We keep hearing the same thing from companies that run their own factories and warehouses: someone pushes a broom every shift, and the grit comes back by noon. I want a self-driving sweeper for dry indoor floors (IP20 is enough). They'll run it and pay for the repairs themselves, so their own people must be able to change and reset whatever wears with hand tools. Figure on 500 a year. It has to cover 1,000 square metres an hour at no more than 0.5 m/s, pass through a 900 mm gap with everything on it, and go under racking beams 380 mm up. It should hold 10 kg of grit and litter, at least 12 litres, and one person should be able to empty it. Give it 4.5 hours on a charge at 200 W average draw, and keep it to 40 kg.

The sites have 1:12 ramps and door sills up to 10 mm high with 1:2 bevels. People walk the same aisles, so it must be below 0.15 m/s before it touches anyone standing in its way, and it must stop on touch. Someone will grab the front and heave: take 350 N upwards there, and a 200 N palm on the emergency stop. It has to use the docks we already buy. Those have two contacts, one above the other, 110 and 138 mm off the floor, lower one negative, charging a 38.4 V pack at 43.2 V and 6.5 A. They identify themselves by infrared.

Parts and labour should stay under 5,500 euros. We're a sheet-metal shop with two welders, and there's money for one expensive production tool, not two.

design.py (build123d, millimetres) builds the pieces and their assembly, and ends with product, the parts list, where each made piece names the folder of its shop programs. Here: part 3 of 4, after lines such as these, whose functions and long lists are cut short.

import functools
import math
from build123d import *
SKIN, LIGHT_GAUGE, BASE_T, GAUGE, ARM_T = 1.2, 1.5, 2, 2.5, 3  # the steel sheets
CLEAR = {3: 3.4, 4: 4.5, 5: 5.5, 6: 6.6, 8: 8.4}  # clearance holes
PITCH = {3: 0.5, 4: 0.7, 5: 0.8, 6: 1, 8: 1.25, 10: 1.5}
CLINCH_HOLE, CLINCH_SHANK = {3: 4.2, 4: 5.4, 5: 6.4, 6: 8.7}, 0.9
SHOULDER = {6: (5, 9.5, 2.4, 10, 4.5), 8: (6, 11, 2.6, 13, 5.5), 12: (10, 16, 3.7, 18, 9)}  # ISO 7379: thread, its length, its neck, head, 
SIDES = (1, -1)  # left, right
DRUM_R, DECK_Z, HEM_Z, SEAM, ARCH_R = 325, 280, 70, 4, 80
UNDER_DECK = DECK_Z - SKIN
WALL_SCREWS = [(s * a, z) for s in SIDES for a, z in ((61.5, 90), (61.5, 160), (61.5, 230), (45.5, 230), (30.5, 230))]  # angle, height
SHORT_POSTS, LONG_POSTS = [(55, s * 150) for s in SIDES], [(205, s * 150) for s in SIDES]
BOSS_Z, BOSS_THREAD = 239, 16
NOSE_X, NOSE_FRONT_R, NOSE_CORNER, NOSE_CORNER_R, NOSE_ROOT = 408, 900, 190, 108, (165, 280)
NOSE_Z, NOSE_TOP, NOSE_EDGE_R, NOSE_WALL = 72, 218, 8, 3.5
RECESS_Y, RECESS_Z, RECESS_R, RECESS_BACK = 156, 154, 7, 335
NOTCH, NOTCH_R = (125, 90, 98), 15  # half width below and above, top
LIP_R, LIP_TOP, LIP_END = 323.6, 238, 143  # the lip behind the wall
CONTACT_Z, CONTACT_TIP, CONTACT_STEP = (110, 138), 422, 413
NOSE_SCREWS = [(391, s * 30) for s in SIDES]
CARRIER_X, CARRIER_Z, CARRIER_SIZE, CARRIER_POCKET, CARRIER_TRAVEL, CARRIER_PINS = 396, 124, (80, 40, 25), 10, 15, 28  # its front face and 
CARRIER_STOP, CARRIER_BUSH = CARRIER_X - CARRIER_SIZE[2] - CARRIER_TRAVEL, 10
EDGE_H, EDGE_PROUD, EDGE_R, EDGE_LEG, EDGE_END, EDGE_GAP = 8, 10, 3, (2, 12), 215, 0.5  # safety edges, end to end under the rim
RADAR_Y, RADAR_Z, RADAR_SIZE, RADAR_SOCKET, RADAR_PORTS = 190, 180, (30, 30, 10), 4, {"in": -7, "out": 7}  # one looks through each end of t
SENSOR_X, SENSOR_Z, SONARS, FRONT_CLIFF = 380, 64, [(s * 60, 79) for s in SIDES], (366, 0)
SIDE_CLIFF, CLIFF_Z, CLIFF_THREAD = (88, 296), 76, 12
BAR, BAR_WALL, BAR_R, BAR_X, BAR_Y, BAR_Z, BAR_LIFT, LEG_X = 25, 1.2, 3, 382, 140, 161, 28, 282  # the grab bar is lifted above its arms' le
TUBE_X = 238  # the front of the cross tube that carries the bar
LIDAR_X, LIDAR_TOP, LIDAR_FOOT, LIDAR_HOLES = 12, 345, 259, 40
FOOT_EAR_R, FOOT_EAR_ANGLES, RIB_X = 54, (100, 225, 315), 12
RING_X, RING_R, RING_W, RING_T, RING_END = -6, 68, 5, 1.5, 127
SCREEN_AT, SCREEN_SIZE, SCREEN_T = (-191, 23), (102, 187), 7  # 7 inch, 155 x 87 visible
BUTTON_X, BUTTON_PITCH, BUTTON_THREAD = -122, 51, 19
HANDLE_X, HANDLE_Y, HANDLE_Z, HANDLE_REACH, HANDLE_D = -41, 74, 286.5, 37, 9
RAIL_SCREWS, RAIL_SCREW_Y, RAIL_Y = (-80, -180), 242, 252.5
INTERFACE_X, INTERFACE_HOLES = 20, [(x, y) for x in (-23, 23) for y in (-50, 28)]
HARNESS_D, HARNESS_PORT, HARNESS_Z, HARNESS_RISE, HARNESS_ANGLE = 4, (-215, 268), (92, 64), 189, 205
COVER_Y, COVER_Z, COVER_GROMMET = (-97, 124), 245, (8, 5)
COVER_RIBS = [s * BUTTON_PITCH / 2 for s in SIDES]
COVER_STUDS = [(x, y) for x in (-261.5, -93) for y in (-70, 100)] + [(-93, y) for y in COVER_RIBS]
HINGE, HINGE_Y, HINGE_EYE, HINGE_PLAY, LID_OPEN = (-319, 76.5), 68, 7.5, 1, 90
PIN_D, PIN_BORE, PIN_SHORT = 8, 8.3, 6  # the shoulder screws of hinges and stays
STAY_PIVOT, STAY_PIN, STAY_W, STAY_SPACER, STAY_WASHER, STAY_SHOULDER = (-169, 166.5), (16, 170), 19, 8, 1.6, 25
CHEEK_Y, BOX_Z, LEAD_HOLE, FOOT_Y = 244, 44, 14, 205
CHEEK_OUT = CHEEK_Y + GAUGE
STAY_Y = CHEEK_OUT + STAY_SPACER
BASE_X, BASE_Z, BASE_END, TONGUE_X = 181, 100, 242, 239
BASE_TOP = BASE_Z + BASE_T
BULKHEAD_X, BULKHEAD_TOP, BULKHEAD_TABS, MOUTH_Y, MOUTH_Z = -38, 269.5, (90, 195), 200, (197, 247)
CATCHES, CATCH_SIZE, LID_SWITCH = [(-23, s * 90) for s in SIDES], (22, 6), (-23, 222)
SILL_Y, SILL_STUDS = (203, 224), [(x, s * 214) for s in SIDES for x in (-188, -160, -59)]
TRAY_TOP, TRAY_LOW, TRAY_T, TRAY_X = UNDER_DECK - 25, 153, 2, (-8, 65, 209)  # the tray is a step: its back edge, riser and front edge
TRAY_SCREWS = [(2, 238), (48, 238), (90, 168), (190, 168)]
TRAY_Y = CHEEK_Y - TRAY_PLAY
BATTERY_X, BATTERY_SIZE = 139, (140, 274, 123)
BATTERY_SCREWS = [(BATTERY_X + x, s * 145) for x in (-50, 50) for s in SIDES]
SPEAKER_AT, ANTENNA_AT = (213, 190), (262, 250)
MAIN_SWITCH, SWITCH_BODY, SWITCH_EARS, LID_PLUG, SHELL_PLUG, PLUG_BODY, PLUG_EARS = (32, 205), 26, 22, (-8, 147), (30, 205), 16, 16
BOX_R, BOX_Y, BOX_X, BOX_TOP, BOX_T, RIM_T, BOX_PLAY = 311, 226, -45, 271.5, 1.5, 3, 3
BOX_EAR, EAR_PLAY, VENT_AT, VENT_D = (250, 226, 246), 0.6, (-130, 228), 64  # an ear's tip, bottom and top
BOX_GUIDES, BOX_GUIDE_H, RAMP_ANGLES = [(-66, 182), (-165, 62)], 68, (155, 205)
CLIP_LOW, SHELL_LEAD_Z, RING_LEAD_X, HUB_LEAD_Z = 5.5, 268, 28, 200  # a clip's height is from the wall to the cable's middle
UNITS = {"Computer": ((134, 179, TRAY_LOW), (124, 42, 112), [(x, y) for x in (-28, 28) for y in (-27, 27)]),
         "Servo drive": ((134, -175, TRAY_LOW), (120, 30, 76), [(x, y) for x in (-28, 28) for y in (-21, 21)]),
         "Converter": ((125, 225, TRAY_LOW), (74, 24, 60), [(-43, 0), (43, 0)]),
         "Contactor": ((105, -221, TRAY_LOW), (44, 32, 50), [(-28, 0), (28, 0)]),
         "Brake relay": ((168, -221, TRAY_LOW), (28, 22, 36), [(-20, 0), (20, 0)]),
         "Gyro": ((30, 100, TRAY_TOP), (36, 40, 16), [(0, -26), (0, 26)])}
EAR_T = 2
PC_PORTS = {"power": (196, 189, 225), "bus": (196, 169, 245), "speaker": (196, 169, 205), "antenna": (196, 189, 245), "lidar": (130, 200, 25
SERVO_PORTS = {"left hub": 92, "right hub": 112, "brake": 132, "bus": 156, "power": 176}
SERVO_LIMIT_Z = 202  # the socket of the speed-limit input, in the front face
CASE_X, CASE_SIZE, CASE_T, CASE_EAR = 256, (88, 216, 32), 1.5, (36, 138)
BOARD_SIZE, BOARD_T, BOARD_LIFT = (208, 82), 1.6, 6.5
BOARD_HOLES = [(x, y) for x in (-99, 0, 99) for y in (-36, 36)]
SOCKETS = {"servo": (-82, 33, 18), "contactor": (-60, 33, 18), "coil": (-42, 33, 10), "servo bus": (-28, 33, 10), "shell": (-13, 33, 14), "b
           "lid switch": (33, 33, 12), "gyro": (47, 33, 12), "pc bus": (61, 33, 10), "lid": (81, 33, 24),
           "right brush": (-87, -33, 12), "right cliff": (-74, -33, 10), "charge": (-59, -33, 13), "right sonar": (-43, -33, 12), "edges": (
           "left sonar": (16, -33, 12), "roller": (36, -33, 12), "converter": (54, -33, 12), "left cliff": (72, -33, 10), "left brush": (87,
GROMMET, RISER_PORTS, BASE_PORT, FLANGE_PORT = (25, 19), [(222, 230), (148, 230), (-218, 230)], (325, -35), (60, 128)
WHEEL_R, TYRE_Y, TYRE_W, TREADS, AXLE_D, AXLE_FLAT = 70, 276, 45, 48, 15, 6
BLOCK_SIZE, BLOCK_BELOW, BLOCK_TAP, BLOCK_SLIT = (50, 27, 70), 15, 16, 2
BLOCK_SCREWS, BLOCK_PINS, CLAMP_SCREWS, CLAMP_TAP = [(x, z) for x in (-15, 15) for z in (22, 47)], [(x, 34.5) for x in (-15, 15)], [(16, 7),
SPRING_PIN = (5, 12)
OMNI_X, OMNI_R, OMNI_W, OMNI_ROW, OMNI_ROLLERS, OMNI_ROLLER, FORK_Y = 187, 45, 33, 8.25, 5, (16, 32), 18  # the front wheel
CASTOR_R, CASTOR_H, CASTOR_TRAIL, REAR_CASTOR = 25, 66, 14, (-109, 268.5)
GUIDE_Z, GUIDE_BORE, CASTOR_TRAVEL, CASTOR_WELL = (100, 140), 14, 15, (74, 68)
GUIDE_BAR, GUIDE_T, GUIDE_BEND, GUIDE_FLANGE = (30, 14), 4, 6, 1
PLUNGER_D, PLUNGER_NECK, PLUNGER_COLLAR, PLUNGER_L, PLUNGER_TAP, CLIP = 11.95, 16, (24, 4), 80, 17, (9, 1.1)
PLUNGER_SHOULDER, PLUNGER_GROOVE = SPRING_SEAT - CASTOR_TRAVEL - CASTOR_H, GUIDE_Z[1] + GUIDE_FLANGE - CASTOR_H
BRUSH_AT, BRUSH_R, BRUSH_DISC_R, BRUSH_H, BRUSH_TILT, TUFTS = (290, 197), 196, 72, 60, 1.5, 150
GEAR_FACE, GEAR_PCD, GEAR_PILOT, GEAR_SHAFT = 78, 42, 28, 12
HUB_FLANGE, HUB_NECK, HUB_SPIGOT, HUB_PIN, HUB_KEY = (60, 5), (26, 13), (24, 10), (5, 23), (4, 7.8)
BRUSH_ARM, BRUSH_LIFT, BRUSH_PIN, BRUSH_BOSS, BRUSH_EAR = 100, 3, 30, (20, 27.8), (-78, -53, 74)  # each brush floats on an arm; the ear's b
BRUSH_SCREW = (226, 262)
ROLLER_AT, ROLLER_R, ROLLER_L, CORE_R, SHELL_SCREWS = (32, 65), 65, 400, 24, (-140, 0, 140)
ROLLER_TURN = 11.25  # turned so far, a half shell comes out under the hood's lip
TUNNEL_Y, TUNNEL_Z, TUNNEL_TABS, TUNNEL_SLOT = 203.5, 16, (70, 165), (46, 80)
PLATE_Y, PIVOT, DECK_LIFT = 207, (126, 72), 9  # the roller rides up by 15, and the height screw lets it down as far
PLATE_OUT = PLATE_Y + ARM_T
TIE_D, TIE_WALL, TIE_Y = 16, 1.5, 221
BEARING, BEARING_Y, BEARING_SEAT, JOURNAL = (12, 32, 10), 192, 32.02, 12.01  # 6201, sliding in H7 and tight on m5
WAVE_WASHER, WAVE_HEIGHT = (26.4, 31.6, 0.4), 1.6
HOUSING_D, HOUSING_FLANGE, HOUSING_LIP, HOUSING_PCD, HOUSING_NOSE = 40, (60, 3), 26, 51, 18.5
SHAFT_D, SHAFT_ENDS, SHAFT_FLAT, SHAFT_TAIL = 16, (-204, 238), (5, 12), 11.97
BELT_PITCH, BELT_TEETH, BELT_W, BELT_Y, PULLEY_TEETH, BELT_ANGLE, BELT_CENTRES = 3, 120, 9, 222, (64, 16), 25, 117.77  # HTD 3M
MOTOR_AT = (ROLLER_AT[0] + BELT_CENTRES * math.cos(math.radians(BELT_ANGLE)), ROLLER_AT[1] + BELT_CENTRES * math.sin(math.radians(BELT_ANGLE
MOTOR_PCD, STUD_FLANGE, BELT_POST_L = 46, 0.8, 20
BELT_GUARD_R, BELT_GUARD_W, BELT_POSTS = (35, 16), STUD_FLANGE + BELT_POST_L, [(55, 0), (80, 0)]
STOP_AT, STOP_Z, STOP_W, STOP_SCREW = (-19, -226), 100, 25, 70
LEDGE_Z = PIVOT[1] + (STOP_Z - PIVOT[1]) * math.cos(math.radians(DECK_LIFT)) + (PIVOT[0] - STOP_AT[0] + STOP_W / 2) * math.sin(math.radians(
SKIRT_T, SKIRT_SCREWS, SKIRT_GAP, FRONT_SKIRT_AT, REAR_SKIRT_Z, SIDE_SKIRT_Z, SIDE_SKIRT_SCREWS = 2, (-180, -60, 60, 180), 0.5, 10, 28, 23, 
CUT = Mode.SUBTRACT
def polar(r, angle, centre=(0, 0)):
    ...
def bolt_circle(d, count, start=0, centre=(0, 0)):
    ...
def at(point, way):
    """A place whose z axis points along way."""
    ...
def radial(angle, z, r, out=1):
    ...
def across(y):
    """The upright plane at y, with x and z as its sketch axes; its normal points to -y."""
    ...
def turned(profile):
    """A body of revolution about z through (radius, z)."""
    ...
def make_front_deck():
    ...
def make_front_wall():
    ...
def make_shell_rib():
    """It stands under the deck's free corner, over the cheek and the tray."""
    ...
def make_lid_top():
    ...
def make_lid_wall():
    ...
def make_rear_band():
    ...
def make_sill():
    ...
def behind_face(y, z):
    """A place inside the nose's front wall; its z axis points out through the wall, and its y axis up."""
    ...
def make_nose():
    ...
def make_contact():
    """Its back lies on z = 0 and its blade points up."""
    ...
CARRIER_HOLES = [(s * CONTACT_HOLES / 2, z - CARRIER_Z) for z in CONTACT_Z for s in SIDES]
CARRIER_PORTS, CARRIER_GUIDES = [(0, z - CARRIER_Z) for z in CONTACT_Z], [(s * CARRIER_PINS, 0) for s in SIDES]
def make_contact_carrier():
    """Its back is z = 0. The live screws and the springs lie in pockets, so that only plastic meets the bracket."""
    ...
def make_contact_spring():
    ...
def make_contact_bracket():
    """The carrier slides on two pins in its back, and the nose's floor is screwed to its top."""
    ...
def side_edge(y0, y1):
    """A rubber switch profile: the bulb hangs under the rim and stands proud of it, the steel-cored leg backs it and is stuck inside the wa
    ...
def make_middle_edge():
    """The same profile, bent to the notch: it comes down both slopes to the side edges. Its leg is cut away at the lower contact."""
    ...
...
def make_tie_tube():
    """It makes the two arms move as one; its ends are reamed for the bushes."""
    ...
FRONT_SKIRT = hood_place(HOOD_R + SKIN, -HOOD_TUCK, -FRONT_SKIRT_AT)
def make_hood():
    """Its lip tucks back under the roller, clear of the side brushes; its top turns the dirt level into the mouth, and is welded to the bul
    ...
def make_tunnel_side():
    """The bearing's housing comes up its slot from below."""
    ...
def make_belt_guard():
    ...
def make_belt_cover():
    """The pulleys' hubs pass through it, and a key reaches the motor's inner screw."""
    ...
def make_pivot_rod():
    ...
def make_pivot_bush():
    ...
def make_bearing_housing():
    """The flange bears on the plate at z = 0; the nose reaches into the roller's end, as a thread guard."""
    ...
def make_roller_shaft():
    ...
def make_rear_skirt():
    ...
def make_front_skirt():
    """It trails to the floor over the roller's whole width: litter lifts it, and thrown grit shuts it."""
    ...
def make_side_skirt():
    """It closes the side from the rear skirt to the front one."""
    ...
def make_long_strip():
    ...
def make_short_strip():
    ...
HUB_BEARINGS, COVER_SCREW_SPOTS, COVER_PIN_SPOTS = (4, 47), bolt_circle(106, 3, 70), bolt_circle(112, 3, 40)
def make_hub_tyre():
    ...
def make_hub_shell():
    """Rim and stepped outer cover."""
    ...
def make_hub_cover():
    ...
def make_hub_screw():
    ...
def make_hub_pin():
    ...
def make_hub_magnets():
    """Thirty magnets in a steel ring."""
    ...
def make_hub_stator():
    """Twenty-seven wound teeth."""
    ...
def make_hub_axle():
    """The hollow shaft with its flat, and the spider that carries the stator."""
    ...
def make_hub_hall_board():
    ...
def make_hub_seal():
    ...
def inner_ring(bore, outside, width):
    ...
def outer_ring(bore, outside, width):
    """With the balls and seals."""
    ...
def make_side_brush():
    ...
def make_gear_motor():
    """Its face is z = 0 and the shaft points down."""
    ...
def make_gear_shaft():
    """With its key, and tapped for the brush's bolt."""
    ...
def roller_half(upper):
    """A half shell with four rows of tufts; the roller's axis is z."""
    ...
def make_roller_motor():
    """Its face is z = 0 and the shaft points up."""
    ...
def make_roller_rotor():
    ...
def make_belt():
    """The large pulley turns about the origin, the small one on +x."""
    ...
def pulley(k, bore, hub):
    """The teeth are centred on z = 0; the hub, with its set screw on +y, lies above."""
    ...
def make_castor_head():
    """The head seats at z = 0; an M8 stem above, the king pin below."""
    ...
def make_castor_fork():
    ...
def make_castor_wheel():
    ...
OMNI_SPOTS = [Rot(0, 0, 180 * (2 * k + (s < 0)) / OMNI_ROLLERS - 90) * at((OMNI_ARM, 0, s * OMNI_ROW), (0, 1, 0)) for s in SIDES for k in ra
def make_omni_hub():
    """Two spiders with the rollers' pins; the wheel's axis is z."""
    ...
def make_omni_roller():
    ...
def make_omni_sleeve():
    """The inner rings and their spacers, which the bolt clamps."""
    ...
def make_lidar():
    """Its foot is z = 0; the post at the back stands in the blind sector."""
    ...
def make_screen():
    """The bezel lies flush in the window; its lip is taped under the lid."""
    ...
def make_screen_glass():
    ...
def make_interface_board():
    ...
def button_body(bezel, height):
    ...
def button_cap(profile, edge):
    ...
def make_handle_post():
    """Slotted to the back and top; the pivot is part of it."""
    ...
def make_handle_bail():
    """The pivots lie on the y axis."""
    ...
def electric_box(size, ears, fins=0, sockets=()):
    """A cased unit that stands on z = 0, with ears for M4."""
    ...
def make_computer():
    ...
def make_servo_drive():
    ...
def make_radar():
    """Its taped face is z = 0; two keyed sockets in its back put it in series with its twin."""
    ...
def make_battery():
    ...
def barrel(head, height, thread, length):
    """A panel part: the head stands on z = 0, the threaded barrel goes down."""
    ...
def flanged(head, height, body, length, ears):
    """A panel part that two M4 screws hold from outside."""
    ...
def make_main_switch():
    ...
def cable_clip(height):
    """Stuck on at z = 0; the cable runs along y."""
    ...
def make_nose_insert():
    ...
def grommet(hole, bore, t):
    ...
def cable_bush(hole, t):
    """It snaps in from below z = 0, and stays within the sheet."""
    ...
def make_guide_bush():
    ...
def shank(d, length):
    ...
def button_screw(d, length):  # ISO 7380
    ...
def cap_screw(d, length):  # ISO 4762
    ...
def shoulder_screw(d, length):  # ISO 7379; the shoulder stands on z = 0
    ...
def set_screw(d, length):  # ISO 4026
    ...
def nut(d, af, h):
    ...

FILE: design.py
def lock_nut(d):  # ISO 7040
    af, h, top = {5: (8, 4.7, 6.2), 6: (10, 5.2, 7), 8: (13, 6.8, 9.2), 10: (16, 8.4, 11.4)}[d]
    return nut(d, af, h) + turned([(d / 2, h), (0.47 * af, h), (0.4 * af, top), (d / 2, top)])


def spring_pin(d, length):  # ISO 8752, as it sits in its hole
    with BuildPart(mode=Mode.PRIVATE) as pin:
        add(turned([(0.3 * d, 0), (d / 2, 0), (d / 2, length - 1), (0.44 * d, length), (0.3 * d, length)]))
        Box(d, 0.6, length, align=(Align.MIN, Align.CENTER, Align.MIN), mode=CUT)
    return pin.part


def flange_nut(d):
    af, h, flange = {4: (7, 4.6, 10), 5: (8, 5, 11.8)}[d]
    return nut(d, af, h) + turned([(d / 2, 0), (flange / 2, 0), (flange / 2, 0.2 * d), (d / 2, 0.4 * d)])


def make_wave_washer():
    bore, outside, t = WAVE_WASHER

    def wave(r):
        return Edge.make_spline([(*polar(r, a), (WAVE_HEIGHT - t) / 2 * (1 + math.cos(math.radians(3 * a)))) for a in range(0, 360, 10)], periodic=True)

    return Solid.extrude(Face.make_surface_from_curves(wave(bore / 2), wave(outside / 2)), (0, 0, t))


def hex_screw(d, length, af, h):  # ISO 4017
    with BuildPart(mode=Mode.PRIVATE) as screw:
        add(turned([*shank(d, length), (0, 0)]))
        with BuildSketch():
            RegularPolygon(af / 2, 6, major_radius=False)
        extrude(amount=h)
    return screw.part


@functools.cache
def clinch_nut(d):
    body, h = {3: (6.3, 1.5), 4: (7.9, 2), 5: (8.7, 2), 6: (11, 4)}[d]
    return turned([(d / 2, -CLINCH_SHANK), (CLINCH_HOLE[d] / 2, -CLINCH_SHANK), (CLINCH_HOLE[d] / 2, 0), (body / 2, 0), (body / 2, h), (d / 2, h)])


def weld_stud(d, length):
    return turned([(0, 0), (d / 2 + 0.75, 0), (d / 2 + 0.75, STUD_FLANGE), (d / 2, STUD_FLANGE), (d / 2, length), (0, length)])


def make_e_clip():
    with BuildPart() as clip:
        add(sleeve(18.5, CLIP[0], CLIP[1]))
        Box(20, 7.6, 5, align=(Align.MIN, Align.CENTER, Align.CENTER), mode=CUT)
    return clip.part


# ---------------------------------------------------------------- where the copies go
def outward(x, y, z, side):
    """A place at side * y whose z axis points outward and whose y axis points up."""
    return Plane((x, side * y, z), x_dir=(-side, 0, 0), z_dir=(0, side, 0)).location


def both(x, y, z, flip=False):
    return [outward(x, y, z, s) * Rot(0, 180 * flip, 0) for s in SIDES]


def on_wall(angle, z, upright=False):
    """A place inside the drum's wall; its y axis runs round the wall, or down it."""
    return Plane((*polar(DRUM_R - SKIN - 0.03, angle), z), x_dir=(*polar(1, angle + 90), 0) if upright else (0, 0, 1), z_dir=(*polar(-1, angle), 0)).location


def under(points, z):
    return [at((*p, z), (0, 0, -1)) for p in points]


def over(points, z):
    return [Pos(*p, z) for p in points]


FLIP = Rot(180, 0, 0)
wheels = both(0, TYRE_Y, WHEEL_R)
brushes = [brush_place(s) for s in SIDES]
brush_arms = [p * Pos(0, 0, GEAR_FACE - ARM_T / 2) * Rot(turn, 0, 0) for p, turn in zip(brushes, (0, 180))]
bosses = both(BRUSH_PIVOT[0], CHEEK_Y - GUIDE_FLANGE, BRUSH_PIVOT[1], flip=True)
brush_screws = [(BRUSH_SCREW[0], s * BRUSH_SCREW[1]) for s in SIDES]
brush_rest = BRUSH_PIVOT[1] - ARM_T / 2 - (BRUSH_SCREW[0] + 5.8 - BRUSH_PIVOT[0]) * math.tan(math.radians(BRUSH_TILT))
blocks = [Pos(0, s * CHEEK_OUT, WHEEL_R) * Rot(0, 0, turn) for s, turn in zip(SIDES, (0, 180))]
castors = [(REAR_CASTOR[0], s * REAR_CASTOR[1]) for s in SIDES]
omni = Pos(OMNI_X, 0, OMNI_R) * Rot(90, 0, 0)
roller = outward(ROLLER_AT[0], 0, ROLLER_AT[1], 1) * Rot(0, 0, ROLLER_TURN)
housings = both(ROLLER_AT[0], PLATE_OUT, ROLLER_AT[1])
pulleys = [roller * Pos(0, 0, BELT_Y), outward(MOTOR_AT[0], BELT_Y, MOTOR_AT[1], 1)]
motor = outward(MOTOR_AT[0], PLATE_Y, MOTOR_AT[1], 1)
rear_skirt = Plane((BULKHEAD_X, 0, REAR_SKIRT_Z), x_dir=(0, -1, 0), z_dir=(-1, 0, 0)).location
side_skirts = both(ROLLER_AT[0], TUNNEL_Y, SIDE_SKIRT_Z, flip=True)
carrier = Plane((CARRIER_X - CARRIER_SIZE[2], 0, CARRIER_Z), x_dir=(0, -1, 0), z_dir=(-1, 0, 0)).location
bracket_back = carrier * Pos(0, 0, CARRIER_TRAVEL + BASE_T)
side_cliffs = [(SIDE_CLIFF[0], s * SIDE_CLIFF[1]) for s in SIDES]
radars = [behind_face(s * RADAR_Y, RADAR_Z) for s in SIDES]
case = Pos(CASE_X, 0, CASE_Z)
board = case * Pos(0, 0, CASE_T + BOARD_LIFT) * Rot(0, 0, 90)
panel_parts = [(outward(x, CHEEK_OUT, z, side), ears) for (x, z), side, ears in ((MAIN_SWITCH, 1, SWITCH_EARS), (LID_PLUG, 1, PLUG_EARS), (SHELL_PLUG, -1, PLUG_EARS))]
stop_nut = STOP_Z - ARM_T - 1.6
buttons = [(BUTTON_X, k * BUTTON_PITCH) for k in (-1, 0, 1)]
handle_posts = [(HANDLE_X, s * HANDLE_Y) for s in SIDES]
rail_screws = [(x, s * RAIL_SCREW_Y) for s in SIDES for x in RAIL_SCREWS]
screen = Pos(*SCREEN_AT, UNDER_DECK)
bar_y, bar_z, tray_z = BAR_Y - BAR / 2, BAR_Z + BAR / 2, TRAY_TOP - TRAY_T
stay_angle = math.degrees(math.atan2(STAY_PIN[1] - STAY_PIVOT[1], STAY_PIN[0] - STAY_PIVOT[0]))

PLACES = {
    "Crossbar arm": [Pos(TUBE_X, s * bar_y, bar_z) * Rot(turn, 0, 0) for s, turn in zip(SIDES, (0, 180))],
    "Crossbar riser": [Plane((BAR_X - BAR / 2, s * bar_y, BAR_Z), x_dir=(0, 0, 1), z_dir=(-s, 0, 0)).location for s in SIDES],
    "Crossbar leg": [Pos(LEG_X, s * bar_y, BASE_TOP) * Rot(0, -90, 0) for s in SIDES],
    "Castor bracket": [Pos(*p) * Rot(0, 0, turn) for p, turn in zip(castors, (0, 180))],
    "Fork plate": [Pos(0, s * (FORK_Y + GAUGE / 2)) for s in SIDES],
    "Tunnel side": [Pos(0, s * (TUNNEL_Y + SKIN / 2)) for s in SIDES],
    "Sensor ear": [Pos(*p, CLIFF_Z) * Rot(0, 0, turn) for p, turn in zip(side_cliffs, (0, 180))],
    "Box guide": [Plane((x, s * CHEEK_Y, z), x_dir=(0, s, 0), z_dir=(s, 0, 0)).location for s in SIDES for x, z in BOX_GUIDES],
    "Omni roller": [omni * p for p in OMNI_SPOTS],
    "Omni bolt": [omni * Pos(0, 0, FORK_Y + GAUGE)],
    "Omni nut": [omni * FLIP * Pos(0, 0, FORK_Y + GAUGE)],
    "Sonar": [at((SENSOR_X, *p), (1, 0, 0)) for p in SONARS],
    "Sonar nut": [at((SENSOR_X - LIGHT_GAUGE, *p), (-1, 0, 0)) * Rot(0, 0, 90) for p in SONARS],
    "Radar": radars,
    "Cliff sensor": under(side_cliffs, CLIFF_Z) + under([FRONT_CLIFF], SENSOR_Z),
    "Cliff nut": over(side_cliffs, CLIFF_Z + BASE_T) + [Pos(*FRONT_CLIFF, SENSOR_Z + LIGHT_GAUGE) * Rot(0, 0, 30)],
    "Sill stud": under(SILL_STUDS, BOX_Z - GAUGE),
    "Sill nut": under(SILL_STUDS, BOX_Z - 2 * GAUGE),
    "Band lug": [Pos(HINGE[0], s * (HINGE_Y + GAUGE / 2), HINGE[1]) * Rot(90, 0, 0) for s in SIDES],
    "Lid lug": [Pos(HINGE[0], s * (HINGE_Y + 1.5 * GAUGE + HINGE_PLAY), HINGE[1]) * Rot(90, 0, 0) for s in SIDES],
    "Hinge nut": both(HINGE[0], HINGE_Y, HINGE[1], flip=True),
    "Hinge screw": both(HINGE[0], HINGE_Y + GAUGE, HINGE[1]),  # the shoulders seat on the sheet, and the threads' necks lie in it
    "Stay": [Pos(STAY_PIVOT[0], s * (STAY_Y + GAUGE / 2) + GAUGE / 2, STAY_PIVOT[1]) * Rot(90, 0, stay_angle) for s in SIDES],
    "Stay nut": both(STAY_PIVOT[0], RAIL_Y - LIGHT_GAUGE, STAY_PIVOT[1], flip=True),
    "Stay screw": both(STAY_PIVOT[0], RAIL_Y, STAY_PIVOT[1]),
    "Stay weld nut": both(STAY_PIN[0], CHEEK_Y, STAY_PIN[1], flip=True),
    "Stay pin": both(STAY_PIN[0], CHEEK_OUT, STAY_PIN[1]),
    "Stay spacer": both(STAY_PIN[0], CHEEK_OUT, STAY_PIN[1]),
    "Stay washer": both(STAY_PIN[0], STAY_Y + GAUGE, STAY_PIN[1]),
    "Stay spring": both(STAY_PIN[0], STAY_Y + GAUGE + STAY_WASHER, STAY_PIN[1]),
    "Shell rib": [Pos(RIB_X, 0) * Rot(0, 0, turn) for turn in (0, 180)],
    "Catch magnet": over(CATCHES, UNDER_DECK - CATCH_SIZE[1]),
    "Catch nut": under(CATCHES, BULKHEAD_TOP - LIGHT_GAUGE) + over(CATCHES, BULKHEAD_TOP),  # a nut on each side sets the height
    "Cable clip": [Plane((x, CHEEK_OUT, HARNESS_Z[0]), x_dir=(0, 0, 1), z_dir=(0, 1, 0)).location for x in (-92, -150)] + [on_wall(a, HARNESS_Z[1]) for a in (140, 160)]
                  + [on_wall(HARNESS_RISE, z, upright=True) for z in (130, 220)] + [on_wall(a, SHELL_LEAD_Z) for a in (-20, -45, -70)]
                  + [Plane((TRAY_X[1] - TRAY_T / 2, y, HUB_LEAD_Z), x_dir=(0, 0, 1), z_dir=(-1, 0, 0)).location for y in (90, -110)] + [Pos(RING_LEAD_X, -190, UNDER_DECK) * FLIP],
    "Lid switch nut": over([LID_SWITCH], BULKHEAD_TOP) + under([LID_SWITCH], BULKHEAD_TOP - LIGHT_GAUGE),
    "Main switch": [panel_parts[0][0]],
    "Lid socket": [panel_parts[1][0]],
    "Shell socket": [panel_parts[2][0]],
    "Panel screw": [p * Pos(s * ears, 0, EAR_T) for p, ears in panel_parts for s in SIDES],
    "Cheek nut": [p * Pos(s * ears, 0, -GAUGE) * FLIP for p, ears in panel_parts for s in SIDES],
    "Block pin": [b * at((x, -GAUGE, z), (0, 1, 0)) * Pos(0, 0, SPRING_PIN[1]) * FLIP for b in blocks for x, z in BLOCK_PINS],
    "Block screw": [b * at((x, -GAUGE, z), (0, -1, 0)) for b in blocks for x, z in BLOCK_SCREWS],
    "Clamp screw": [b * p for b in blocks for p in under(CLAMP_SCREWS, -BLOCK_BELOW)],
    "Axle set screw": [b * at((0, BLOCK_SIZE[1] / 2, -AXLE_FLAT - 10), (0, 0, -1)) for b in blocks],
    "Cable bush": both(0, CHEEK_Y, WHEEL_R),
    "Box vent": both(VENT_AT[0], BOX_Y, VENT_AT[1]),
    "Box ramp": [Rot(0, 0, a) for a in RAMP_ANGLES],
    "Interface screw": [screen * p for p in under([(INTERFACE_X + x, y) for x, y in INTERFACE_HOLES], -8.6)],
    "Hub screw": [w * Pos(*p, 44.5) for w in wheels for p in COVER_SCREW_SPOTS],
    "Hub pin": [w * Pos(*p, 44.5) for w in wheels for p in COVER_PIN_SPOTS],
    "Hub bearing": [w * Pos(0, 0, z) for w in wheels for z in HUB_BEARINGS],
    "Guide bush": [at((*p, z), (0, 0, way)) for p in castors for z, way in zip(GUIDE_Z, (-1, 1))],
    "Brush boss": bosses,
    "Arm bush": [b * p for b in bosses for p in (FLIP, Pos(0, 0, BRUSH_BOSS[1]))],
    "Arm pin": both(BRUSH_PIVOT[0], CHEEK_Y, BRUSH_PIVOT[1], flip=True),
    "Arm nut": both(BRUSH_PIVOT[0], CHEEK_OUT, BRUSH_PIVOT[1]),
    "Arm screw": [Pos(*p, brush_rest) * FLIP for p in brush_screws],
    "Height nut": over(brush_screws, BASE_TOP) + over([STOP_AT], LEDGE_Z + GAUGE),
    "Gear motor screw": [b * p for b in brushes for p in under(bolt_circle(GEAR_PCD, 4, 45), GEAR_FACE - ARM_T)],
    "Drive pin": [b * Pos(0, s * HUB_PIN[1], BRUSH_H + HUB_FLANGE[1]) * FLIP for b in brushes for s in SIDES],
    "Brush washer": [b * Pos(0, 0, BRUSH_H - HUB_SPIGOT[1]) * FLIP for b in brushes],
    "Brush bolt": [b * Pos(0, 0, BRUSH_H - HUB_SPIGOT[1] - 1.5) * FLIP for b in brushes],
    "Pivot bush": both(PIVOT[0], TIE_Y, PIVOT[1]),
    "Pivot screw": both(PIVOT[0], CHEEK_OUT, PIVOT[1]),
    "Roller bearing": both(ROLLER_AT[0], BEARING_Y, ROLLER_AT[1]),
    "Wave washer": both(ROLLER_AT[0], BEARING_Y + BEARING[2], ROLLER_AT[1]),
    "Belt stud": [outward(x, PLATE_OUT, z, 1) for x, z in BELT_POST_SPOTS],
    "Belt post": [outward(x, PLATE_OUT + STUD_FLANGE, z, 1) for x, z in BELT_POST_SPOTS],
    "Belt post screw": [outward(x, PLATE_OUT + BELT_GUARD_W + SKIN, z, 1) for x, z in BELT_POST_SPOTS],
    "Housing screw": [h * Pos(*p, HOUSING_FLANGE[1]) for h in housings for p in HOUSING_SCREWS],
    "Shell screw": [roller * at((0, 7 - CORE_R, z), (0, -1, 0)) for z in SHELL_SCREWS],
    "Motor screw": [outward(x, PLATE_OUT, z, 1) for x, z in MOTOR_SCREWS],
    "Set screw": [p * at((0, flat + 6, 11), (0, 1, 0)) for p, flat in zip(pulleys, (SHAFT_FLAT[0], 3.5))],
    "Rear skirt nut": [rear_skirt * Pos(x, 0, -LIGHT_GAUGE) * FLIP for x in SKIRT_SCREWS],
    "Front skirt nut": [FRONT_SKIRT * Pos(x, 0, -SKIN) * FLIP for x in SKIRT_SCREWS],
    "Side skirt nut": [p * Pos(x, 0, -SKIN) * FLIP for p in side_skirts for x in SIDE_SKIRT_SCREWS],
    "Rear skirt screw": [rear_skirt * Pos(x, 0, SKIRT_T + SKIN) for x in SKIRT_SCREWS],
    "Front skirt screw": [FRONT_SKIRT * Pos(x, 0, SKIRT_T + SKIN) for x in SKIRT_SCREWS],
    "Side skirt screw": [p * Pos(x, 0, SKIRT_T + SKIN) for p in side_skirts for x in SIDE_SKIRT_SCREWS],
    "Side skirt": [across(y).location * Pos(ROLLER_AT[0], SIDE_SKIRT_Z) for y in (TUNNEL_Y, SKIRT_T - TUNNEL_Y)],
    "Short strip": [p * Pos(0, 0, SKIRT_T) for p in side_skirts],
    "Height screw": over([STOP_AT], stop_nut - 9 + STOP_SCREW),
    "Stop washer": under([STOP_AT], STOP_Z - ARM_T),
    "Lock nut": under([STOP_AT], stop_nut),
    "Battery nut": under(BATTERY_SCREWS, TRAY_LOW - TRAY_T),
    "Battery screw": over(BATTERY_SCREWS, TRAY_LOW + EAR_T),
    "Post screw": under(LONG_POSTS, BASE_Z),
    "Contact": [Plane((CARRIER_X, 0, z), x_dir=(0, 1, 0), z_dir=(1, 0, 0)).location for z in CONTACT_Z],
    "Contact screw": [carrier * Pos(*p, -CARRIER_POCKET) for p in CARRIER_HOLES],
    "Contact spring": [carrier * Pos(*p, -CARRIER_POCKET) for p in CARRIER_GUIDES],
    "Carrier pin": [carrier * Pos(*p, CARRIER_TRAVEL) * FLIP for p in CARRIER_GUIDES],
    "Carrier nut": [bracket_back * Pos(*p) for p in CARRIER_GUIDES],
    "Lead bush": [bracket_back * Pos(*p) * FLIP for p in CARRIER_PORTS],
    "Nose nut": under(NOSE_SCREWS, RECESS_Z - NOSE_WALL - BASE_T),
    "Nose insert": [radial(a, z, LIP_R) for a, z in WALL_SCREWS],
    "Wall screw": [radial(a, z, DRUM_R) for a, z in WALL_SCREWS],
    "Nose screw": over(NOSE_SCREWS, RECESS_Z),
    "Dock sensor": [radial(0, BOSS_Z, DRUM_R)],
    "Dock sensor nut": [radial(0, BOSS_Z, DRUM_R - SKIN - 0.15, -1)],
    "Deck screw": over(SHORT_POSTS + LONG_POSTS, DECK_Z),
    "Tray nut": [p for x, z in TRAY_SCREWS for p in both(x, TRAY_Y - TRAY_T, z, flip=True)],
    "Tray screw": [p for x, z in TRAY_SCREWS for p in both(x, CHEEK_OUT, z)],
    "Grommet": over([(LIDAR_X, 0)], TRAY_TOP) + [at((TRAY_X[1] + TRAY_T / 2, *p), (1, 0, 0)) for p in RISER_PORTS] + over([BASE_PORT], BASE_TOP) + [at((BASE_X + BASE_T, *FLANGE_PORT), (1, 0, 0))],
    "Case stud": [case * Pos(*p) for p in CASE_STUDS],
    "Case nut": [case * Pos(*p, 2 * CASE_T) for p in CASE_STUDS],
    "Board standoff": [case * Pos(*p) for p in BOARD_SCREWS],
    "Board screw": [board * Pos(*p, BOARD_T) for p in BOARD_HOLES],
    "Unit nut": [Pos(x, y, z - TRAY_T) * FLIP for x, y, z in UNIT_SCREWS],
    "Unit screw": [Pos(x, y, z + EAR_T) for x, y, z in UNIT_SCREWS],
    "Foot screw": under([(LIDAR_X + x, y) for x, y in COLLAR_SCREWS], TRAY_TOP) + under(SHORT_POSTS, tray_z),
    "Lidar screw": under([(LIDAR_X + x, y) for x, y in LIDAR_SCREWS], COLLAR_Z),
    "Rail nut": under(rail_screws, UNDER_DECK - LIGHT_GAUGE),
    "Rail screw": over(rail_screws, DECK_Z),
    "Button nut": under(buttons, UNDER_DECK),
    "Handle nut": under(handle_posts, UNDER_DECK),
    "Cover grommet": [outward(HARNESS_PORT[0], SKIN - COVER_Y[0], HARNESS_PORT[1], -1)],
    "Cover rib": [Pos(0, y) for y in COVER_RIBS],
    "Cover stud": under(COVER_STUDS, UNDER_DECK),
    "Cover nut": under(COVER_STUDS, UNDER_DECK - SKIN),
}


def put(places, shape):
    return [place * shape for place in (PLACES[places] if isinstance(places, str) else places)]


if __name__ == "__main__":
    assembly = Compound(children=[
        make_base_plate(),  # Base plate-1
        make_left_cheek(),  # Left cheek-1
        make_right_cheek(),  # Right cheek-1
        make_bulkhead(),  # Bulkhead-1
        make_hood(),  # Hood-1
        *put("Tunnel side", make_tunnel_side()),  # Tunnel side
        make_left_guard(),  # Left guard-1
        make_right_guard(),  # Right guard-1
        make_tongue(),  # Tongue-1
        make_stop_ledge(),  # Stop ledge-1
        *put("Cable bush", cable_bush(LEAD_HOLE, GAUGE)),  # Cable bush
        *put("Box guide", make_box_guide()),  # Box guide
        *put("Fork plate", make_fork_plate()),  # Fork plate
        make_contact_bracket(),  # Contact bracket-1
        make_sensor_bracket(),  # Sensor bracket-1
        *put("Sensor ear", make_sensor_ear()),  # Sensor ear
        Pos(TUBE_X - BAR / 2, CHEEK_OUT, bar_z) * Rot(0, 0, -90) * make_cross_tube(),  # Cross tube-1
        *put("Castor bracket", make_castor_bracket()),  # Castor bracket
        Plane((BAR_X - BAR / 2, bar_y, bar_z + BAR_LIFT), x_dir=(0, -1, 0), z_dir=(-1, 0, 0)).location * make_crossbar(),  # Crossbar-1
        *put("Crossbar arm", make_crossbar_arm()),  # Crossbar arm
        *put("Crossbar riser", make_crossbar_riser()),  # Crossbar riser
        *put("Crossbar leg", make_crossbar_leg()),  # Crossbar leg
        *put("Sill stud", weld_stud(5, 10)),  # Sill stud
        make_sill(),  # Sill-1
        make_rear_band(),  # Rear band-1
        *put("Band lug", make_band_lug()),  # Band lug
        *put("Box ramp", make_box_ramp()),  # Box ramp
        *put("Hinge nut", nut(6, 10, 5)),  # Hinge nut
        *put("Sill nut", flange_nut(5)),  # Sill nut
        Plane.YZ.offset(BULKHEAD_X).location * make_mouth_seal(),  # Mouth seal-1
        *put("Catch magnet", barrel(*CATCH_SIZE, 4, 10)),  # Catch magnet
        *put("Catch nut", nut(4, 7, 2)),  # Catch nut
        *put("Cable clip", cable_clip(CLIP_LOW)),  # Cable clip
        Pos(*LID_SWITCH, UNDER_DECK - 1) * FLIP * turned([(0, 0), (4, 0), (4, 26), (0, 26)]),  # Lid switch-1
        *put("Lid switch nut", nut(8, 13, 4)),  # Lid switch nut
        *put("Main switch", make_main_switch()),  # Main switch
        *put("Lid socket", flanged(20, 22, PLUG_BODY, 14, PLUG_EARS)),  # Lid socket
        *put("Shell socket", flanged(20, 22, PLUG_BODY, 14, PLUG_EARS)),  # Shell socket
        *put("Cheek nut", clinch_nut(4)),  # Cheek nut
        *put("Panel screw", button_screw(4, 8)),  # Panel screw
        *put("Sonar", barrel(21, 5, BOSS_THREAD, 22)),  # Sonar
        *put("Sonar nut", nut(BOSS_THREAD, 19, 3)),  # Sonar nut
        *put("Cliff sensor", barrel(15, 3, CLIFF_THREAD, 16)),  # Cliff sensor
        *put("Cliff nut", nut(CLIFF_THREAD, 15, 3)),  # Cliff nut
        *put(blocks, make_axle_block()),  # Axle block
        *put("Block pin", spring_pin(*SPRING_PIN)),  # Block pin
        *put("Block screw", button_screw(6, 16)),  # Block screw
        *put("Clamp screw", cap_screw(5, 25)),  # Clamp screw
        *put("Axle set screw", set_screw(6, 10)),  # Axle set screw
        *put(wheels, make_hub_axle()),  # Hub axle
        *put(wheels, make_hub_stator()),  # Hub stator
        *put(wheels, make_hub_hall_board()),  # Hub Hall board
        *put("Hub bearing", inner_ring(AXLE_D, 32, 9)),  # Hub bearing inner
        *put("Hub bearing", outer_ring(AXLE_D, 32, 9)),  # Hub bearing outer
        *put(wheels, make_hub_magnets()),  # Hub magnets
        *put(wheels, make_hub_shell()),  # Hub shell
        *put(wheels, make_hub_cover()),  # Hub cover
        *put(wheels, make_hub_seal()),  # Hub seal
        *put("Hub screw", make_hub_screw()),  # Hub screw
        *put("Hub pin", make_hub_pin()),  # Hub pin
        *put(wheels, make_hub_tyre()),  # Hub tyre
        *put("Guide bush", make_guide_bush()),  # Guide bush
        *put(over(castors, CASTOR_H), make_castor_plunger()),  # Castor plunger
        *put(over(castors, CASTOR_H + PLUNGER_COLLAR[1]), make_castor_spring()),  # Castor spring
        *put(over(castors, CASTOR_H + PLUNGER_GROOVE), make_e_clip()),  # Plunger clip
        *put(over(castors, CASTOR_H), make_castor_head()),  # Castor head
        *put(over(castors, CASTOR_H), make_castor_fork()),  # Castor fork
        *put([at((x - CASTOR_TRAIL, y, CASTOR_R), (0, 1, 0)) for x, y in castors], make_castor_wheel()),  # Castor wheel
        omni * make_omni_sleeve(),  # Omni sleeve-1
        omni * make_omni_hub(),  # Omni hub-1
        *put("Omni roller", make_omni_roller()),  # Omni roller
        *put("Omni bolt", hex_screw(8, 55, 13, 5.3)),  # Omni bolt
        *put("Omni nut", lock_nut(8)),  # Omni nut
        *put(brush_arms, make_brush_bracket()),  # Brush bracket
        *put("Brush boss", make_brush_boss()),  # Brush boss
        *put("Arm bush", make_guide_bush()),  # Arm bush
        *put("Arm pin", shoulder_screw(12, BRUSH_PIN)),  # Arm pin
        *put("Arm nut", lock_nut(10)),  # Arm nut
        *put("Arm screw", hex_screw(6, 30, 10, 4)),  # Arm screw
        *put("Height nut", clinch_nut(6)),  # Height nut
        *put([b * Pos(0, 0, GEAR_FACE) for b in brushes], make_gear_motor()),  # Gear motor
        *put([b * Pos(0, 0, GEAR_FACE) for b in brushes], make_gear_shaft()),  # Gear motor shaft
        *put("Gear motor screw", button_screw(4, 10)),  # Gear motor screw
        *put([b * Pos(0, 0, BRUSH_H) for b in brushes], make_brush_hub()),  # Brush hub
        *put("Drive pin", spring_pin(*SPRING_PIN)),  # Drive pin
        *put(brushes, make_side_brush()),  # Side brush
        *put("Brush washer", sleeve(30, 5.3, 1.5)),  # Brush washer
        *put("Brush bolt", cap_screw(5, 16)),  # Brush bolt

        outward(PIVOT[0], 0, PIVOT[1], 1) * make_tie_tube(),  # Tie tube-1
        make_motor_plate(),  # Motor plate-1
        make_stop_plate(),  # Stop plate-1
        make_belt_guard(),  # Belt guard-1
        *put("Belt stud", weld_stud(4, 8)),  # Belt stud
        *put("Belt post", nut(4, 7, BELT_POST_L)),  # Belt post
        across(PLATE_OUT + BELT_GUARD_W + SKIN / 2).location * BELT_FRAME * make_belt_cover(),  # Belt cover-1
        *put("Belt post screw", button_screw(4, 8)),  # Belt post screw
        *put("Pivot bush", make_pivot_bush()),  # Pivot bush
        outward(PIVOT[0], -CHEEK_Y, PIVOT[1], 1) * make_pivot_rod(),  # Pivot rod-1
        *put("Pivot screw", button_screw(6, 16)),  # Pivot screw
        roller * make_roller_shaft(),  # Roller shaft-1
        roller * roller_half(True),  # Roller upper half-1
        roller * Rot(0, 0, 180) * roller_half(False),  # Roller lower half-1
        *put("Shell screw", cap_screw(5, 40)),  # Shell screw
        *put(housings, make_bearing_housing()),  # Bearing housing
        *put("Roller bearing", inner_ring(*BEARING)),  # Roller bearing inner
        *put("Roller bearing", outer_ring(*BEARING)),  # Roller bearing outer
        *put("Wave washer", make_wave_washer()),  # Wave washer
        *put("Housing screw", button_screw(4, 6)),  # Housing screw
        motor * Rot(0, 0, 45 - BELT_ANGLE) * make_roller_motor(),  # Roller motor-1
        motor * make_roller_rotor(),  # Roller rotor-1
        *put("Motor screw", button_screw(4, 10)),  # Motor screw
        pulleys[0] * pulley(0, BEARING[0], 24),  # Roller pulley-1
        pulleys[1] * pulley(1, 8, 18),  # Motor pulley-1
        *put("Set screw", set_screw(4, 6)),  # Set screw
        Pos(ROLLER_AT[0], BELT_Y, ROLLER_AT[1]) * Rot(90, 0, BELT_ANGLE) * make_belt(),  # Belt-1
        rear_skirt * make_rear_skirt(),  # Rear skirt-1
        FRONT_SKIRT * make_front_skirt(),  # Front skirt-1
        *put("Side skirt", make_side_skirt()),  # Side skirt
        *put([p * Pos(0, 0, SKIRT_T) for p in (rear_skirt, FRONT_SKIRT)], make_long_strip()),  # Long strip
        *put("Short strip", make_short_strip()),  # Short strip
        *put("Rear skirt nut", clinch_nut(4)),  # Rear skirt nut
        *put("Front skirt nut", clinch_nut(4)),  # Front skirt nut
        *put("Side skirt nut", clinch_nut(4)),  # Side skirt nut
        *put("Rear skirt screw", button_screw(4, 8)),  # Rear skirt screw
        *put("Front skirt screw", button_screw(4, 6)),  # Front skirt screw
        *put("Side skirt screw", button_screw(4, 6)),  # Side skirt screw
        *put("Height screw", hex_screw(6, STOP_SCREW, 10, 4)),  # Height screw
        *put("Stop washer", sleeve(12, 6.4, 1.6)),  # Stop washer
        *put("Lock nut", lock_nut(6)),  # Lock nut
        Pos(BATTERY_X, 0, TRAY_LOW) * make_battery(),  # Battery-1
        *put("Battery nut", clinch_nut(6)),  # Battery nut
        *put("Battery screw", button_screw(6, 10)),  # Battery screw
        Pos(*SPEAKER_AT, BASE_TOP) * turned([(20, 0), (25, 0), (25, 3), (13, 12), (13, 19), (0, 19), (0, 5), (8, 6)]),  # Speaker-1
        *put(over(LONG_POSTS, BASE_TOP), make_deck_post()),  # Deck post
        *put("Post screw", button_screw(4, 12)),  # Post screw
        make_tray(),  # Tray-1
        *put("Tray nut", clinch_nut(5)),  # Tray nut
        *put("Tray screw", button_screw(5, 8)),  # Tray screw
        *put("Grommet", grommet(*GROMMET, TRAY_T)),  # Grommet
        *put("Case stud", weld_stud(4, 10)),  # Case stud
        case * make_board_plate(),  # Board plate-1
        *put("Board standoff", sleeve(CLINCH_HOLE[3], 3, BOARD_LIFT + CASE_T)),  # Board standoff
        board * make_controller_board(),  # Controller board-1
        case * Pos(0, 0, CASE_T) * make_board_cover(),  # Board cover-1
        case * Pos(0, 0, CASE_T + CASE_SIZE[2]) * make_lead_guard(),  # Lead guard-1
        *put("Case nut", flange_nut(4)),  # Case nut
        *put("Board screw", button_screw(3, 6)),  # Board screw
        Pos(*UNITS["Computer"][0]) * make_computer(),  # Computer-1
        Pos(*UNITS["Servo drive"][0]) * make_servo_drive(),  # Servo drive-1
        Pos(*UNITS["Converter"][0]) * electric_box(*UNITS["Converter"][1:]),  # Converter-1
        Pos(*UNITS["Contactor"][0]) * electric_box(*UNITS["Contactor"][1:]),  # Contactor-1
        Pos(*UNITS["Brake relay"][0]) * electric_box(*UNITS["Brake relay"][1:]),  # Brake relay-1
        Pos(*UNITS["Gyro"][0]) * electric_box(*UNITS["Gyro"][1:]),  # Gyro-1
        *put(over(SHORT_POSTS, TRAY_TOP), nut(4, 7, UNDER_DECK - TRAY_TOP)),  # Deck standoff
        Pos(LIDAR_X, 0, TRAY_TOP) * make_lidar_foot(),  # Lidar foot-1
        Pos(LIDAR_X, 0, COLLAR_Z) * make_lidar_base(),  # Lidar base-1
        Pos(LIDAR_X, 0, LIDAR_FOOT) * make_lidar(),  # Lidar-1
        *put("Lidar screw", button_screw(3, 8)),  # Lidar screw
        *put("Foot screw", button_screw(4, 8)),  # Foot screw
        *put("Unit nut", clinch_nut(4)),  # Unit nut
        *put("Unit screw", button_screw(4, 8)),  # Unit screw
        carrier * make_contact_carrier(),  # Contact carrier-1
        *put("Contact", make_contact()),  # Contact
        *put("Contact screw", cap_screw(4, 20)),  # Contact screw
        *put("Contact spring", make_contact_spring()),  # Contact spring
        *put("Carrier pin", shoulder_screw(6, CARRIER_X - CARRIER_STOP)),  # Carrier pin
        *put("Carrier nut", lock_nut(5)),  # Carrier nut
        *put("Lead bush", cable_bush(CARRIER_BUSH, BASE_T)),  # Lead bush
        make_nose(),  # Nose-1
        *put("Nose insert", make_nose_insert()),  # Nose insert
        *put("Nose nut", clinch_nut(3)),  # Nose nut
        *put("Nose screw", button_screw(3, 8)),  # Nose screw
        side_edge(NOTCH[0] + EDGE_GAP, DRUM_R),  # Left edge-1
        side_edge(-DRUM_R, -NOTCH[0] - EDGE_GAP),  # Right edge-1
        make_middle_edge(),  # Middle edge-1
        *put("Radar", make_radar()),  # Radar
        Pos(*ANTENNA_AT, NOSE_TOP - NOSE_WALL) * Solid.make_box(50, 14, 1, Plane((-25, -7, -1))),  # Antenna-1
        make_front_deck(),  # Front deck-1
        make_front_wall(),  # Front wall-1
        *put("Shell rib", make_shell_rib()),  # Shell rib
        *put("Wall screw", button_screw(3, 6)),  # Wall screw
        *put("Deck screw", button_screw(4, 10)),  # Deck screw
        *put("Dock sensor", barrel(21, 15, BOSS_THREAD, 18)),  # Dock sensor
        *put("Dock sensor nut", nut(16, 19, 3)),  # Dock sensor nut
        Pos(RING_X, 0, DECK_Z) * make_light_ring(),  # Light ring-1
        Pos(RING_X, 0, UNDER_DECK) * ring_arc(-80, 80, 2, -2),  # LED strip-1
        make_lid_top(),  # Lid top-1
        make_lid_wall(),  # Lid wall-1
        *put("Lid lug", make_lid_lug()),  # Lid lug
        *put("Hinge screw", shoulder_screw(PIN_D, PIN_SHORT)),  # Hinge screw
        *put([Pos(RING_X, 0, DECK_Z), Pos(RING_X, 0, DECK_Z + RING_T) * FLIP], make_light_tail()),  # Light tail
        make_left_lid_rail(),  # Left lid rail-1
        make_right_lid_rail(),  # Right lid rail-1
        *put("Rail nut", clinch_nut(4)),  # Rail nut
        *put("Rail screw", button_screw(4, 6)),  # Rail screw
        *put("Stay", make_stay()),  # Stay
        *put("Stay nut", lock_nut(6)),  # Stay nut
        *put("Stay screw", shoulder_screw(PIN_D, PIN_SHORT)),  # Stay screw
        *put("Stay weld nut", nut(6, 10, 5)),  # Stay weld nut
        *put("Stay pin", shoulder_screw(PIN_D, STAY_SHOULDER)),  # Stay pin
        *put("Stay spacer", sleeve(16, CLEAR[8], STAY_SPACER)),  # Stay spacer
        *put("Stay washer", sleeve(16, CLEAR[8], STAY_WASHER)),  # Stay washer
        *put("Stay spring", make_stay_spring()),  # Stay spring
        screen * make_screen(),  # Screen-1
        screen * make_screen_glass(),  # Screen glass-1
        screen * Pos(INTERFACE_X, 0, -7) * make_interface_board(),  # Interface board-1
        *put("Interface screw", button_screw(3, 6)),  # Interface screw
        Pos(*buttons[0], DECK_Z) * button_body(23, 6),  # Power button-1
        Pos(*buttons[0], DECK_Z) * button_cap([(11.5, 6), (11.5, 10)], 1.5),  # Power cap-1
        Pos(*buttons[1], DECK_Z) * button_body(23, 3),  # Stop button-1
        Pos(*buttons[1], DECK_Z) * button_cap([(11, 3), (12, 11), (14, 12), (14, 20)], 4),  # Stop cap-1
        Pos(*buttons[2], DECK_Z) * button_body(21, 1),  # Start button-1
        Pos(*buttons[2], DECK_Z) * button_cap([(9, 1), (9, 7.5), (13, 8), (13, 12)], 2),  # Start cap-1
        *put("Button nut", nut(BUTTON_THREAD, 22, 3)),  # Button nut
        *put(over(handle_posts, DECK_Z), make_handle_post()),  # Handle post
        Pos(HANDLE_X, 0, HANDLE_Z) * make_handle_bail(),  # Handle bail-1
        *put("Handle nut", nut(6, 10, 3.2)),  # Handle nut
        *put("Cover stud", weld_stud(4, 8)),  # Cover stud
        make_screen_cover(),  # Screen cover-1
        Pos(0, COVER_Y[1] + SKIN / 2) * make_left_cover_end(),  # Left cover end-1
        Pos(0, COVER_Y[0] - SKIN / 2) * make_right_cover_end(),  # Right cover end-1
        *put("Cover rib", make_cover_rib()),  # Cover rib
        *put("Cover grommet", grommet(*COVER_GROMMET, SKIN)),  # Cover grommet
        *put("Cover nut", flange_nut(4)),  # Cover nut
        Pos(0, 0, UNDER_DECK) * make_lid_seal(),  # Lid seal-1
        make_box_floor(),  # Box floor-1
        make_box_wall(),  # Box wall-1
        make_box_front(),  # Box front-1
        make_box_rim(),  # Box rim-1
        *put("Box vent", make_box_vent()),  # Box vent
    ])

    GREY, RED, BLACK = "#454a52 paint", "#a8262a paint", "#1c1d1f paint"
    HUB = "gearless hub motor 5.5 inch, 36 V 150 W, 4 N m, 10 N m peak, with encoder, IP65"
    GEAR = "planetary gear motor 52 mm, 36 V 35 W, 30:1, 100 rpm, 2.5 N m, keyed 12 mm shaft"
    MOTOR = "DC motor 63 mm, 36 V 80 W, 2600 rpm, 0.3 N m"
    SEALED = "sealed ball bearing 6201-2RS, 12 x 32 x 10"
    CASTOR = "swivel castor 50 x 18, polyurethane, offset 14, stem M8 x 15, 40 kg"
    OMNI = "double omni wheel 90 x 33, ten polyurethane rollers, sealed ball bearings, bore 8, 50 kg"
    EDGE = "safety edge, rubber switch profile 16 x 20 with a steel-cored leg, switches at 1.5 mm, 8 mm overtravel, four-wire, 24 V 10 mA, bent to shape"
    SCREEN = "touch screen 7 inch, 1024 x 600, 12 V 3 W"
    HANDLE = "folding handle 148 mm, stainless, studs M6"
    POWER, STOP, START = "push button 19 mm, white, 48 V 2 A", "latching emergency stop 19 mm, 2 NC, 48 V 3 A", "push button 19 mm, green, 48 V 2 A"

    def made(material, finish, *names):
        return {n: {"folder": n.lower().replace(" ", "_"), "material": material, "finish": finish} for n in names}

    def standard(code, *names, **more):
        return {n: {"bought": code, **more} for n in names}

    def unit(names, what, material, finish, grams, threads=(), **more):
        entry = {"bought": what, "material": material, "finish": finish, "grams": grams, **({"threads": list(threads)} if threads else {}), **more}
        return {n: entry for n in ([names] if isinstance(names, str) else names)}

    def thread(d, start, end, male=False, pitch=None):
        return {"male": male, "d": d, "pitch": pitch or PITCH[d], "from": list(start), "to": list(end)}

    def feet(spots, d=4, depth=12):
        return [thread(d, (*p, 0), (*p, depth)) for p in spots]

    def panel_nut(name, d, height, grams):
        return unit(name, f"panel nut M{d} x 1", "brass", "nickel", grams, [thread(d, (0, 0, 0), (0, 0, height), pitch=1)])

    def stem(d, end, pitch=1):
        return [thread(d, (0, 0, 0), (0, 0, end), True, pitch)]

    def shouldered(name, d, length, grams):
        m, end, neck = SHOULDER[d][:3]
        return unit(name, f"shoulder screw {d} x {length}, M{m}, 12.9", "alloy steel 12.9", "blackened steel", grams, [thread(m, (0, 0, -neck), (0, 0, -end), True)])

    def stud(name, d, length, grams):
        return unit(name, f"weld stud M{d} x {length}", "steel", "copper", grams, [thread(d, (0, 0, STUD_FLANGE), (0, 0, length), True)])

    COUNTS = {name: len(places) for name, places in PLACES.items()}

    def all_of(*names):
        return [f"{n}-{k + 1}" for n in names for k in range(COUNTS.get(n, 1))]

    def nth(k, *names):
        return [f"{n}-{k}" for n in names]

    def some(name, *numbers):
        return [f"{name}-{k}" for k in numbers]

    def step(names, way=(0, 0, 1), travel=300):
        return {"put": [names] if isinstance(names, str) else names, "from": [round(v, 4) for v in way], "travel": travel}

    def fit(name, *numbers, travel=25):
        """Fasteners go in along their own axes."""
        return [step(f"{name}-{k}", Plane(PLACES[name][k - 1]).z_dir, travel) for k in numbers or range(1, COUNTS[name] + 1)]

    def group(name, first, *steps):
        return {"group": name, "steps": [{"put": [first] if isinstance(first, str) else first}, *steps]}

    def joined(how, host, *names):
        return [[n, host, how] for n in names]

    FRONT, BACK, LEFT, RIGHT, ABOVE, BELOW = (1, 0, 0), (-1, 0, 0), (0, 1, 0), (0, -1, 0), (0, 0, 1), (0, 0, -1)
    OUT, IN, HAND = {1: LEFT, 2: RIGHT}, {1: RIGHT, 2: LEFT}, {1: "left", 2: "right"}
    CHEEKS, PLATES, RAILS = {1: "Left cheek-1", 2: "Right cheek-1"}, {1: "Motor plate-1", 2: "Stop plate-1"}, {1: "Left lid rail-1", 2: "Right lid rail-1"}
    LEAN = tuple(Plane(brushes[0]).z_dir)
    UNDER_BRUSH = tuple(-v for v in LEAN)
    UNDER_ROLLER = tuple(-Plane(roller).y_dir)

    def hub_rotor(k):
        return nth(k, "Hub shell", "Hub magnets", "Hub cover", "Hub seal", "Hub tyre") + some("Hub bearing outer", 2 * k - 1, 2 * k) + [n for name in ("Hub screw", "Hub pin") for n in some(name, 3 * k - 2, 3 * k - 1, 3 * k)]

    def hub_stator(k):
        return nth(k, "Hub axle", "Hub stator", "Hub Hall board") + some("Hub bearing inner", 2 * k - 1, 2 * k)

    def castor(k):
        return nth(k, "Castor head", "Castor fork", "Castor wheel")

    def hinge(name, on, point, axis, **more):
        return {"name": name, "type": "hinge", "on": on, "moves": name, "at": list(point), "axis": list(axis), **more}

    def cable(d, *ways, finish="black rubber"):
        """ways: a body's name, then the corners that lie on it. Each corner is rounded to 3.3 diameters."""
        corners, body = [], "chassis"
        for w in ways:
            if isinstance(w, str):
                body = w
            else:
                corners.append((body, Vector(*w)))
        heads = [(b - a).normalized() for (_, a), (_, b) in zip(corners, corners[1:])]
        through = [(*corners[0], heads[0])]
        for (body, p), before, after in zip(corners[1:], heads, heads[1:]):
            lead = 3.3 * d * math.tan(math.radians(before.get_angle(after)) / 2)
            through += [(body, p - before * lead, before), (body, p + after * lead, after)]
        through.append((*corners[-1], heads[-1]))
        return {"d": d, "finish": finish, "through": [[body, [round(v, 2) for v in p], [round(v, 3) for v in way]] for body, p, way in through]}

    def wire(d, first, *ways, **more):
        """From one terminal to another, each given with the straight length that leaves it; the corners between lie on the chassis."""
        *corners, last = ways
        (body, a, u), (_, b, v) = [(BORNE.get(name, "chassis"), Vector(TERMINALS[name][0]), Vector(TERMINALS[name][1]) * length) for name, length in (first, last)]
        return cable(d, body, tuple(a), tuple(a + u), "chassis", *corners, tuple(b + v), tuple(b), **more)

    def socket(name, along=0):
        u, v, _ = SOCKETS[name]
        return (CASE_X - v, u + along, CASE_Z + CASE_T + BOARD_LIFT + BOARD_T + 7), ABOVE

    def lid_of(name, dx=0):
        (x, y, z), (_, _, h), _ = UNITS[name]
        return (x + dx, y, z + h), ABOVE

    def nose_wall(y, inset):
        return NOSE_X - NOSE_FRONT_R + math.sqrt((NOSE_FRONT_R - inset) ** 2 - y ** 2)

    def round_the_box(*spots, lift=CLIP_LOW):
        return [(*polar(DRUM_R - SKIN - lift, a), z) for a, z in spots]

    BOX = all_of("Box floor", "Box wall", "Box front", "Box rim", "Box vent")
    harness_y, riser_x, edge_z = CHEEK_OUT + CLIP_LOW, TRAY_X[1] - TRAY_T / 2 - CLIP_LOW, {"side": NOSE_Z - EDGE_H / 2, "middle": NOSE_Z + 1}
    TERMINALS = {  # where a lead ends, and the way it leaves
        **{f"board {name}": socket(name) for name in SOCKETS},
        **{f"board {name} {pole}": socket(name, s * pitch / 2) for name, pitch in (("battery", 7.2), ("charge", 5)) for pole, s in (("plus", 1), ("minus", -1))},
        **{f"computer {name}": (tuple(Vector(p) - Vector(way) * 6.5), way) for name, p in PC_PORTS.items() for way in [LEFT if name == "lidar" else FRONT]},
        **{f"servo {name}": ((x, UNITS["Servo drive"][0][1], TRAY_LOW + UNITS["Servo drive"][1][2] - 6), ABOVE) for name, x in SERVO_PORTS.items()},
        "servo limit": (tuple(Vector(*UNITS["Servo drive"][0][:2], SERVO_LIMIT_Z) + Vector(FRONT) * (UNITS["Servo drive"][1][0] / 2 - 6.5)), FRONT),
        "converter in": lid_of("Converter", 10), "converter out": lid_of("Converter", 28), "contactor": lid_of("Contactor", -12), "contactor coil": lid_of("Contactor"), "contactor link": lid_of("Contactor", 14),
        "brake coil": lid_of("Brake relay", -7), "brake phases": lid_of("Brake relay", 7),
        "gyro": (tuple(Vector(UNITS["Gyro"][0]) + Vector(UNITS["Gyro"][1][0] / 2, 0, 10)), FRONT),
        "battery plus": ((110, BATTERY_SIZE[1] / 2, 215), LEFT), "battery minus": ((BATTERY_X + BATTERY_SIZE[0] / 2, -20, 262), FRONT),
        **{f"main switch {name}": ((MAIN_SWITCH[0], CHEEK_OUT - 26, MAIN_SWITCH[1] + dz), RIGHT) for name, dz in (("in", 6), ("out", -6))},
        "lid socket": ((LID_PLUG[0], CHEEK_OUT - 14, LID_PLUG[1]), RIGHT), "shell socket": ((SHELL_PLUG[0], 14 - CHEEK_OUT, SHELL_PLUG[1]), LEFT),
        "lid switch": ((*LID_SWITCH, UNDER_DECK - 27), BELOW), "lidar": ((LIDAR_X, 0, LIDAR_FOOT), BELOW),
        "speaker": ((*SPEAKER_AT, BASE_TOP + 19), ABOVE), "antenna": ((ANTENNA_AT[0] - 20, ANTENNA_AT[1], NOSE_TOP - NOSE_WALL - 1), BELOW),
        "roller motor": ((MOTOR_AT[0], PLATE_Y - 105, MOTOR_AT[1]), RIGHT),
        **{f"{pole} contact": ((CARRIER_X, 0, z), BACK) for pole, z in zip(("minus", "plus"), CONTACT_Z)},
        "front cliff": ((*FRONT_CLIFF, SENSOR_Z + 16), ABOVE), "edges": ((nose_wall(-150, 5.6), -150, edge_z["side"]), BACK),
        **{name: end for k, s in zip(HAND, SIDES) for name, end in {
            f"{HAND[k]} hub": ((0, s * 262, WHEEL_R), IN[k]),
            f"{HAND[k]} gear motor": (tuple((brushes[k - 1] * Pos(-22.5, 0, GEAR_FACE + 105)).position), BACK),
            f"{HAND[k]} cliff": ((*side_cliffs[k - 1], CLIFF_Z + 16), ABOVE),
            f"{HAND[k]} sonar": ((SENSOR_X - 22, *SONARS[k - 1]), BACK),
            f"{HAND[k]} edge": ((nose_wall(s * 135, 5.6), s * 135, edge_z["side"]), BACK),
            f"{HAND[k]} end of the middle edge": ((nose_wall(s * 117, 5.9), s * 117, edge_z["middle"]), BACK),
            **{f"{HAND[k]} radar {name}": (tuple((radars[k - 1] * Pos(0, y, RADAR_SOCKET - RADAR_SIZE[2])).position), tuple(-Plane(radars[k - 1]).z_dir)) for name, y in RADAR_PORTS.items()}}.items()}}
    BORNE = {"roller motor": "roller deck", "minus contact": "contacts", "plus contact": "contacts", **{f"{HAND[k]} gear motor": f"{HAND[k]} brush arm" for k in HAND}}

    product = {
        "name": "Autonomous floor sweeper",
        "yearly": 500,
        "pieces": {
            **made("mild steel S235", BLACK, "Base plate", "Left cheek", "Right cheek", "Bulkhead", "Hood", "Tunnel side", "Tongue", "Fork plate", "Cross tube", "Castor bracket", "Box guide",
                   "Stop ledge", "Contact bracket", "Sensor bracket", "Sensor ear", "Brush bracket", "Brush boss", "Motor plate", "Stop plate", "Tie tube", "Belt guard", "Belt cover"),
            **made("mild steel S235", "#2c2e31 paint", "Crossbar", "Crossbar arm", "Crossbar riser", "Crossbar leg"),
            **made("mild steel S235", GREY, "Left guard", "Right guard", "Lid lug", "Shell rib"),
            **made("steel DC01", GREY, "Front deck", "Front wall", "Lid top", "Lid wall"),
            **made("steel DC01", RED, "Rear band"),
            **made("mild steel S235", RED, "Sill", "Band lug", "Box ramp"),
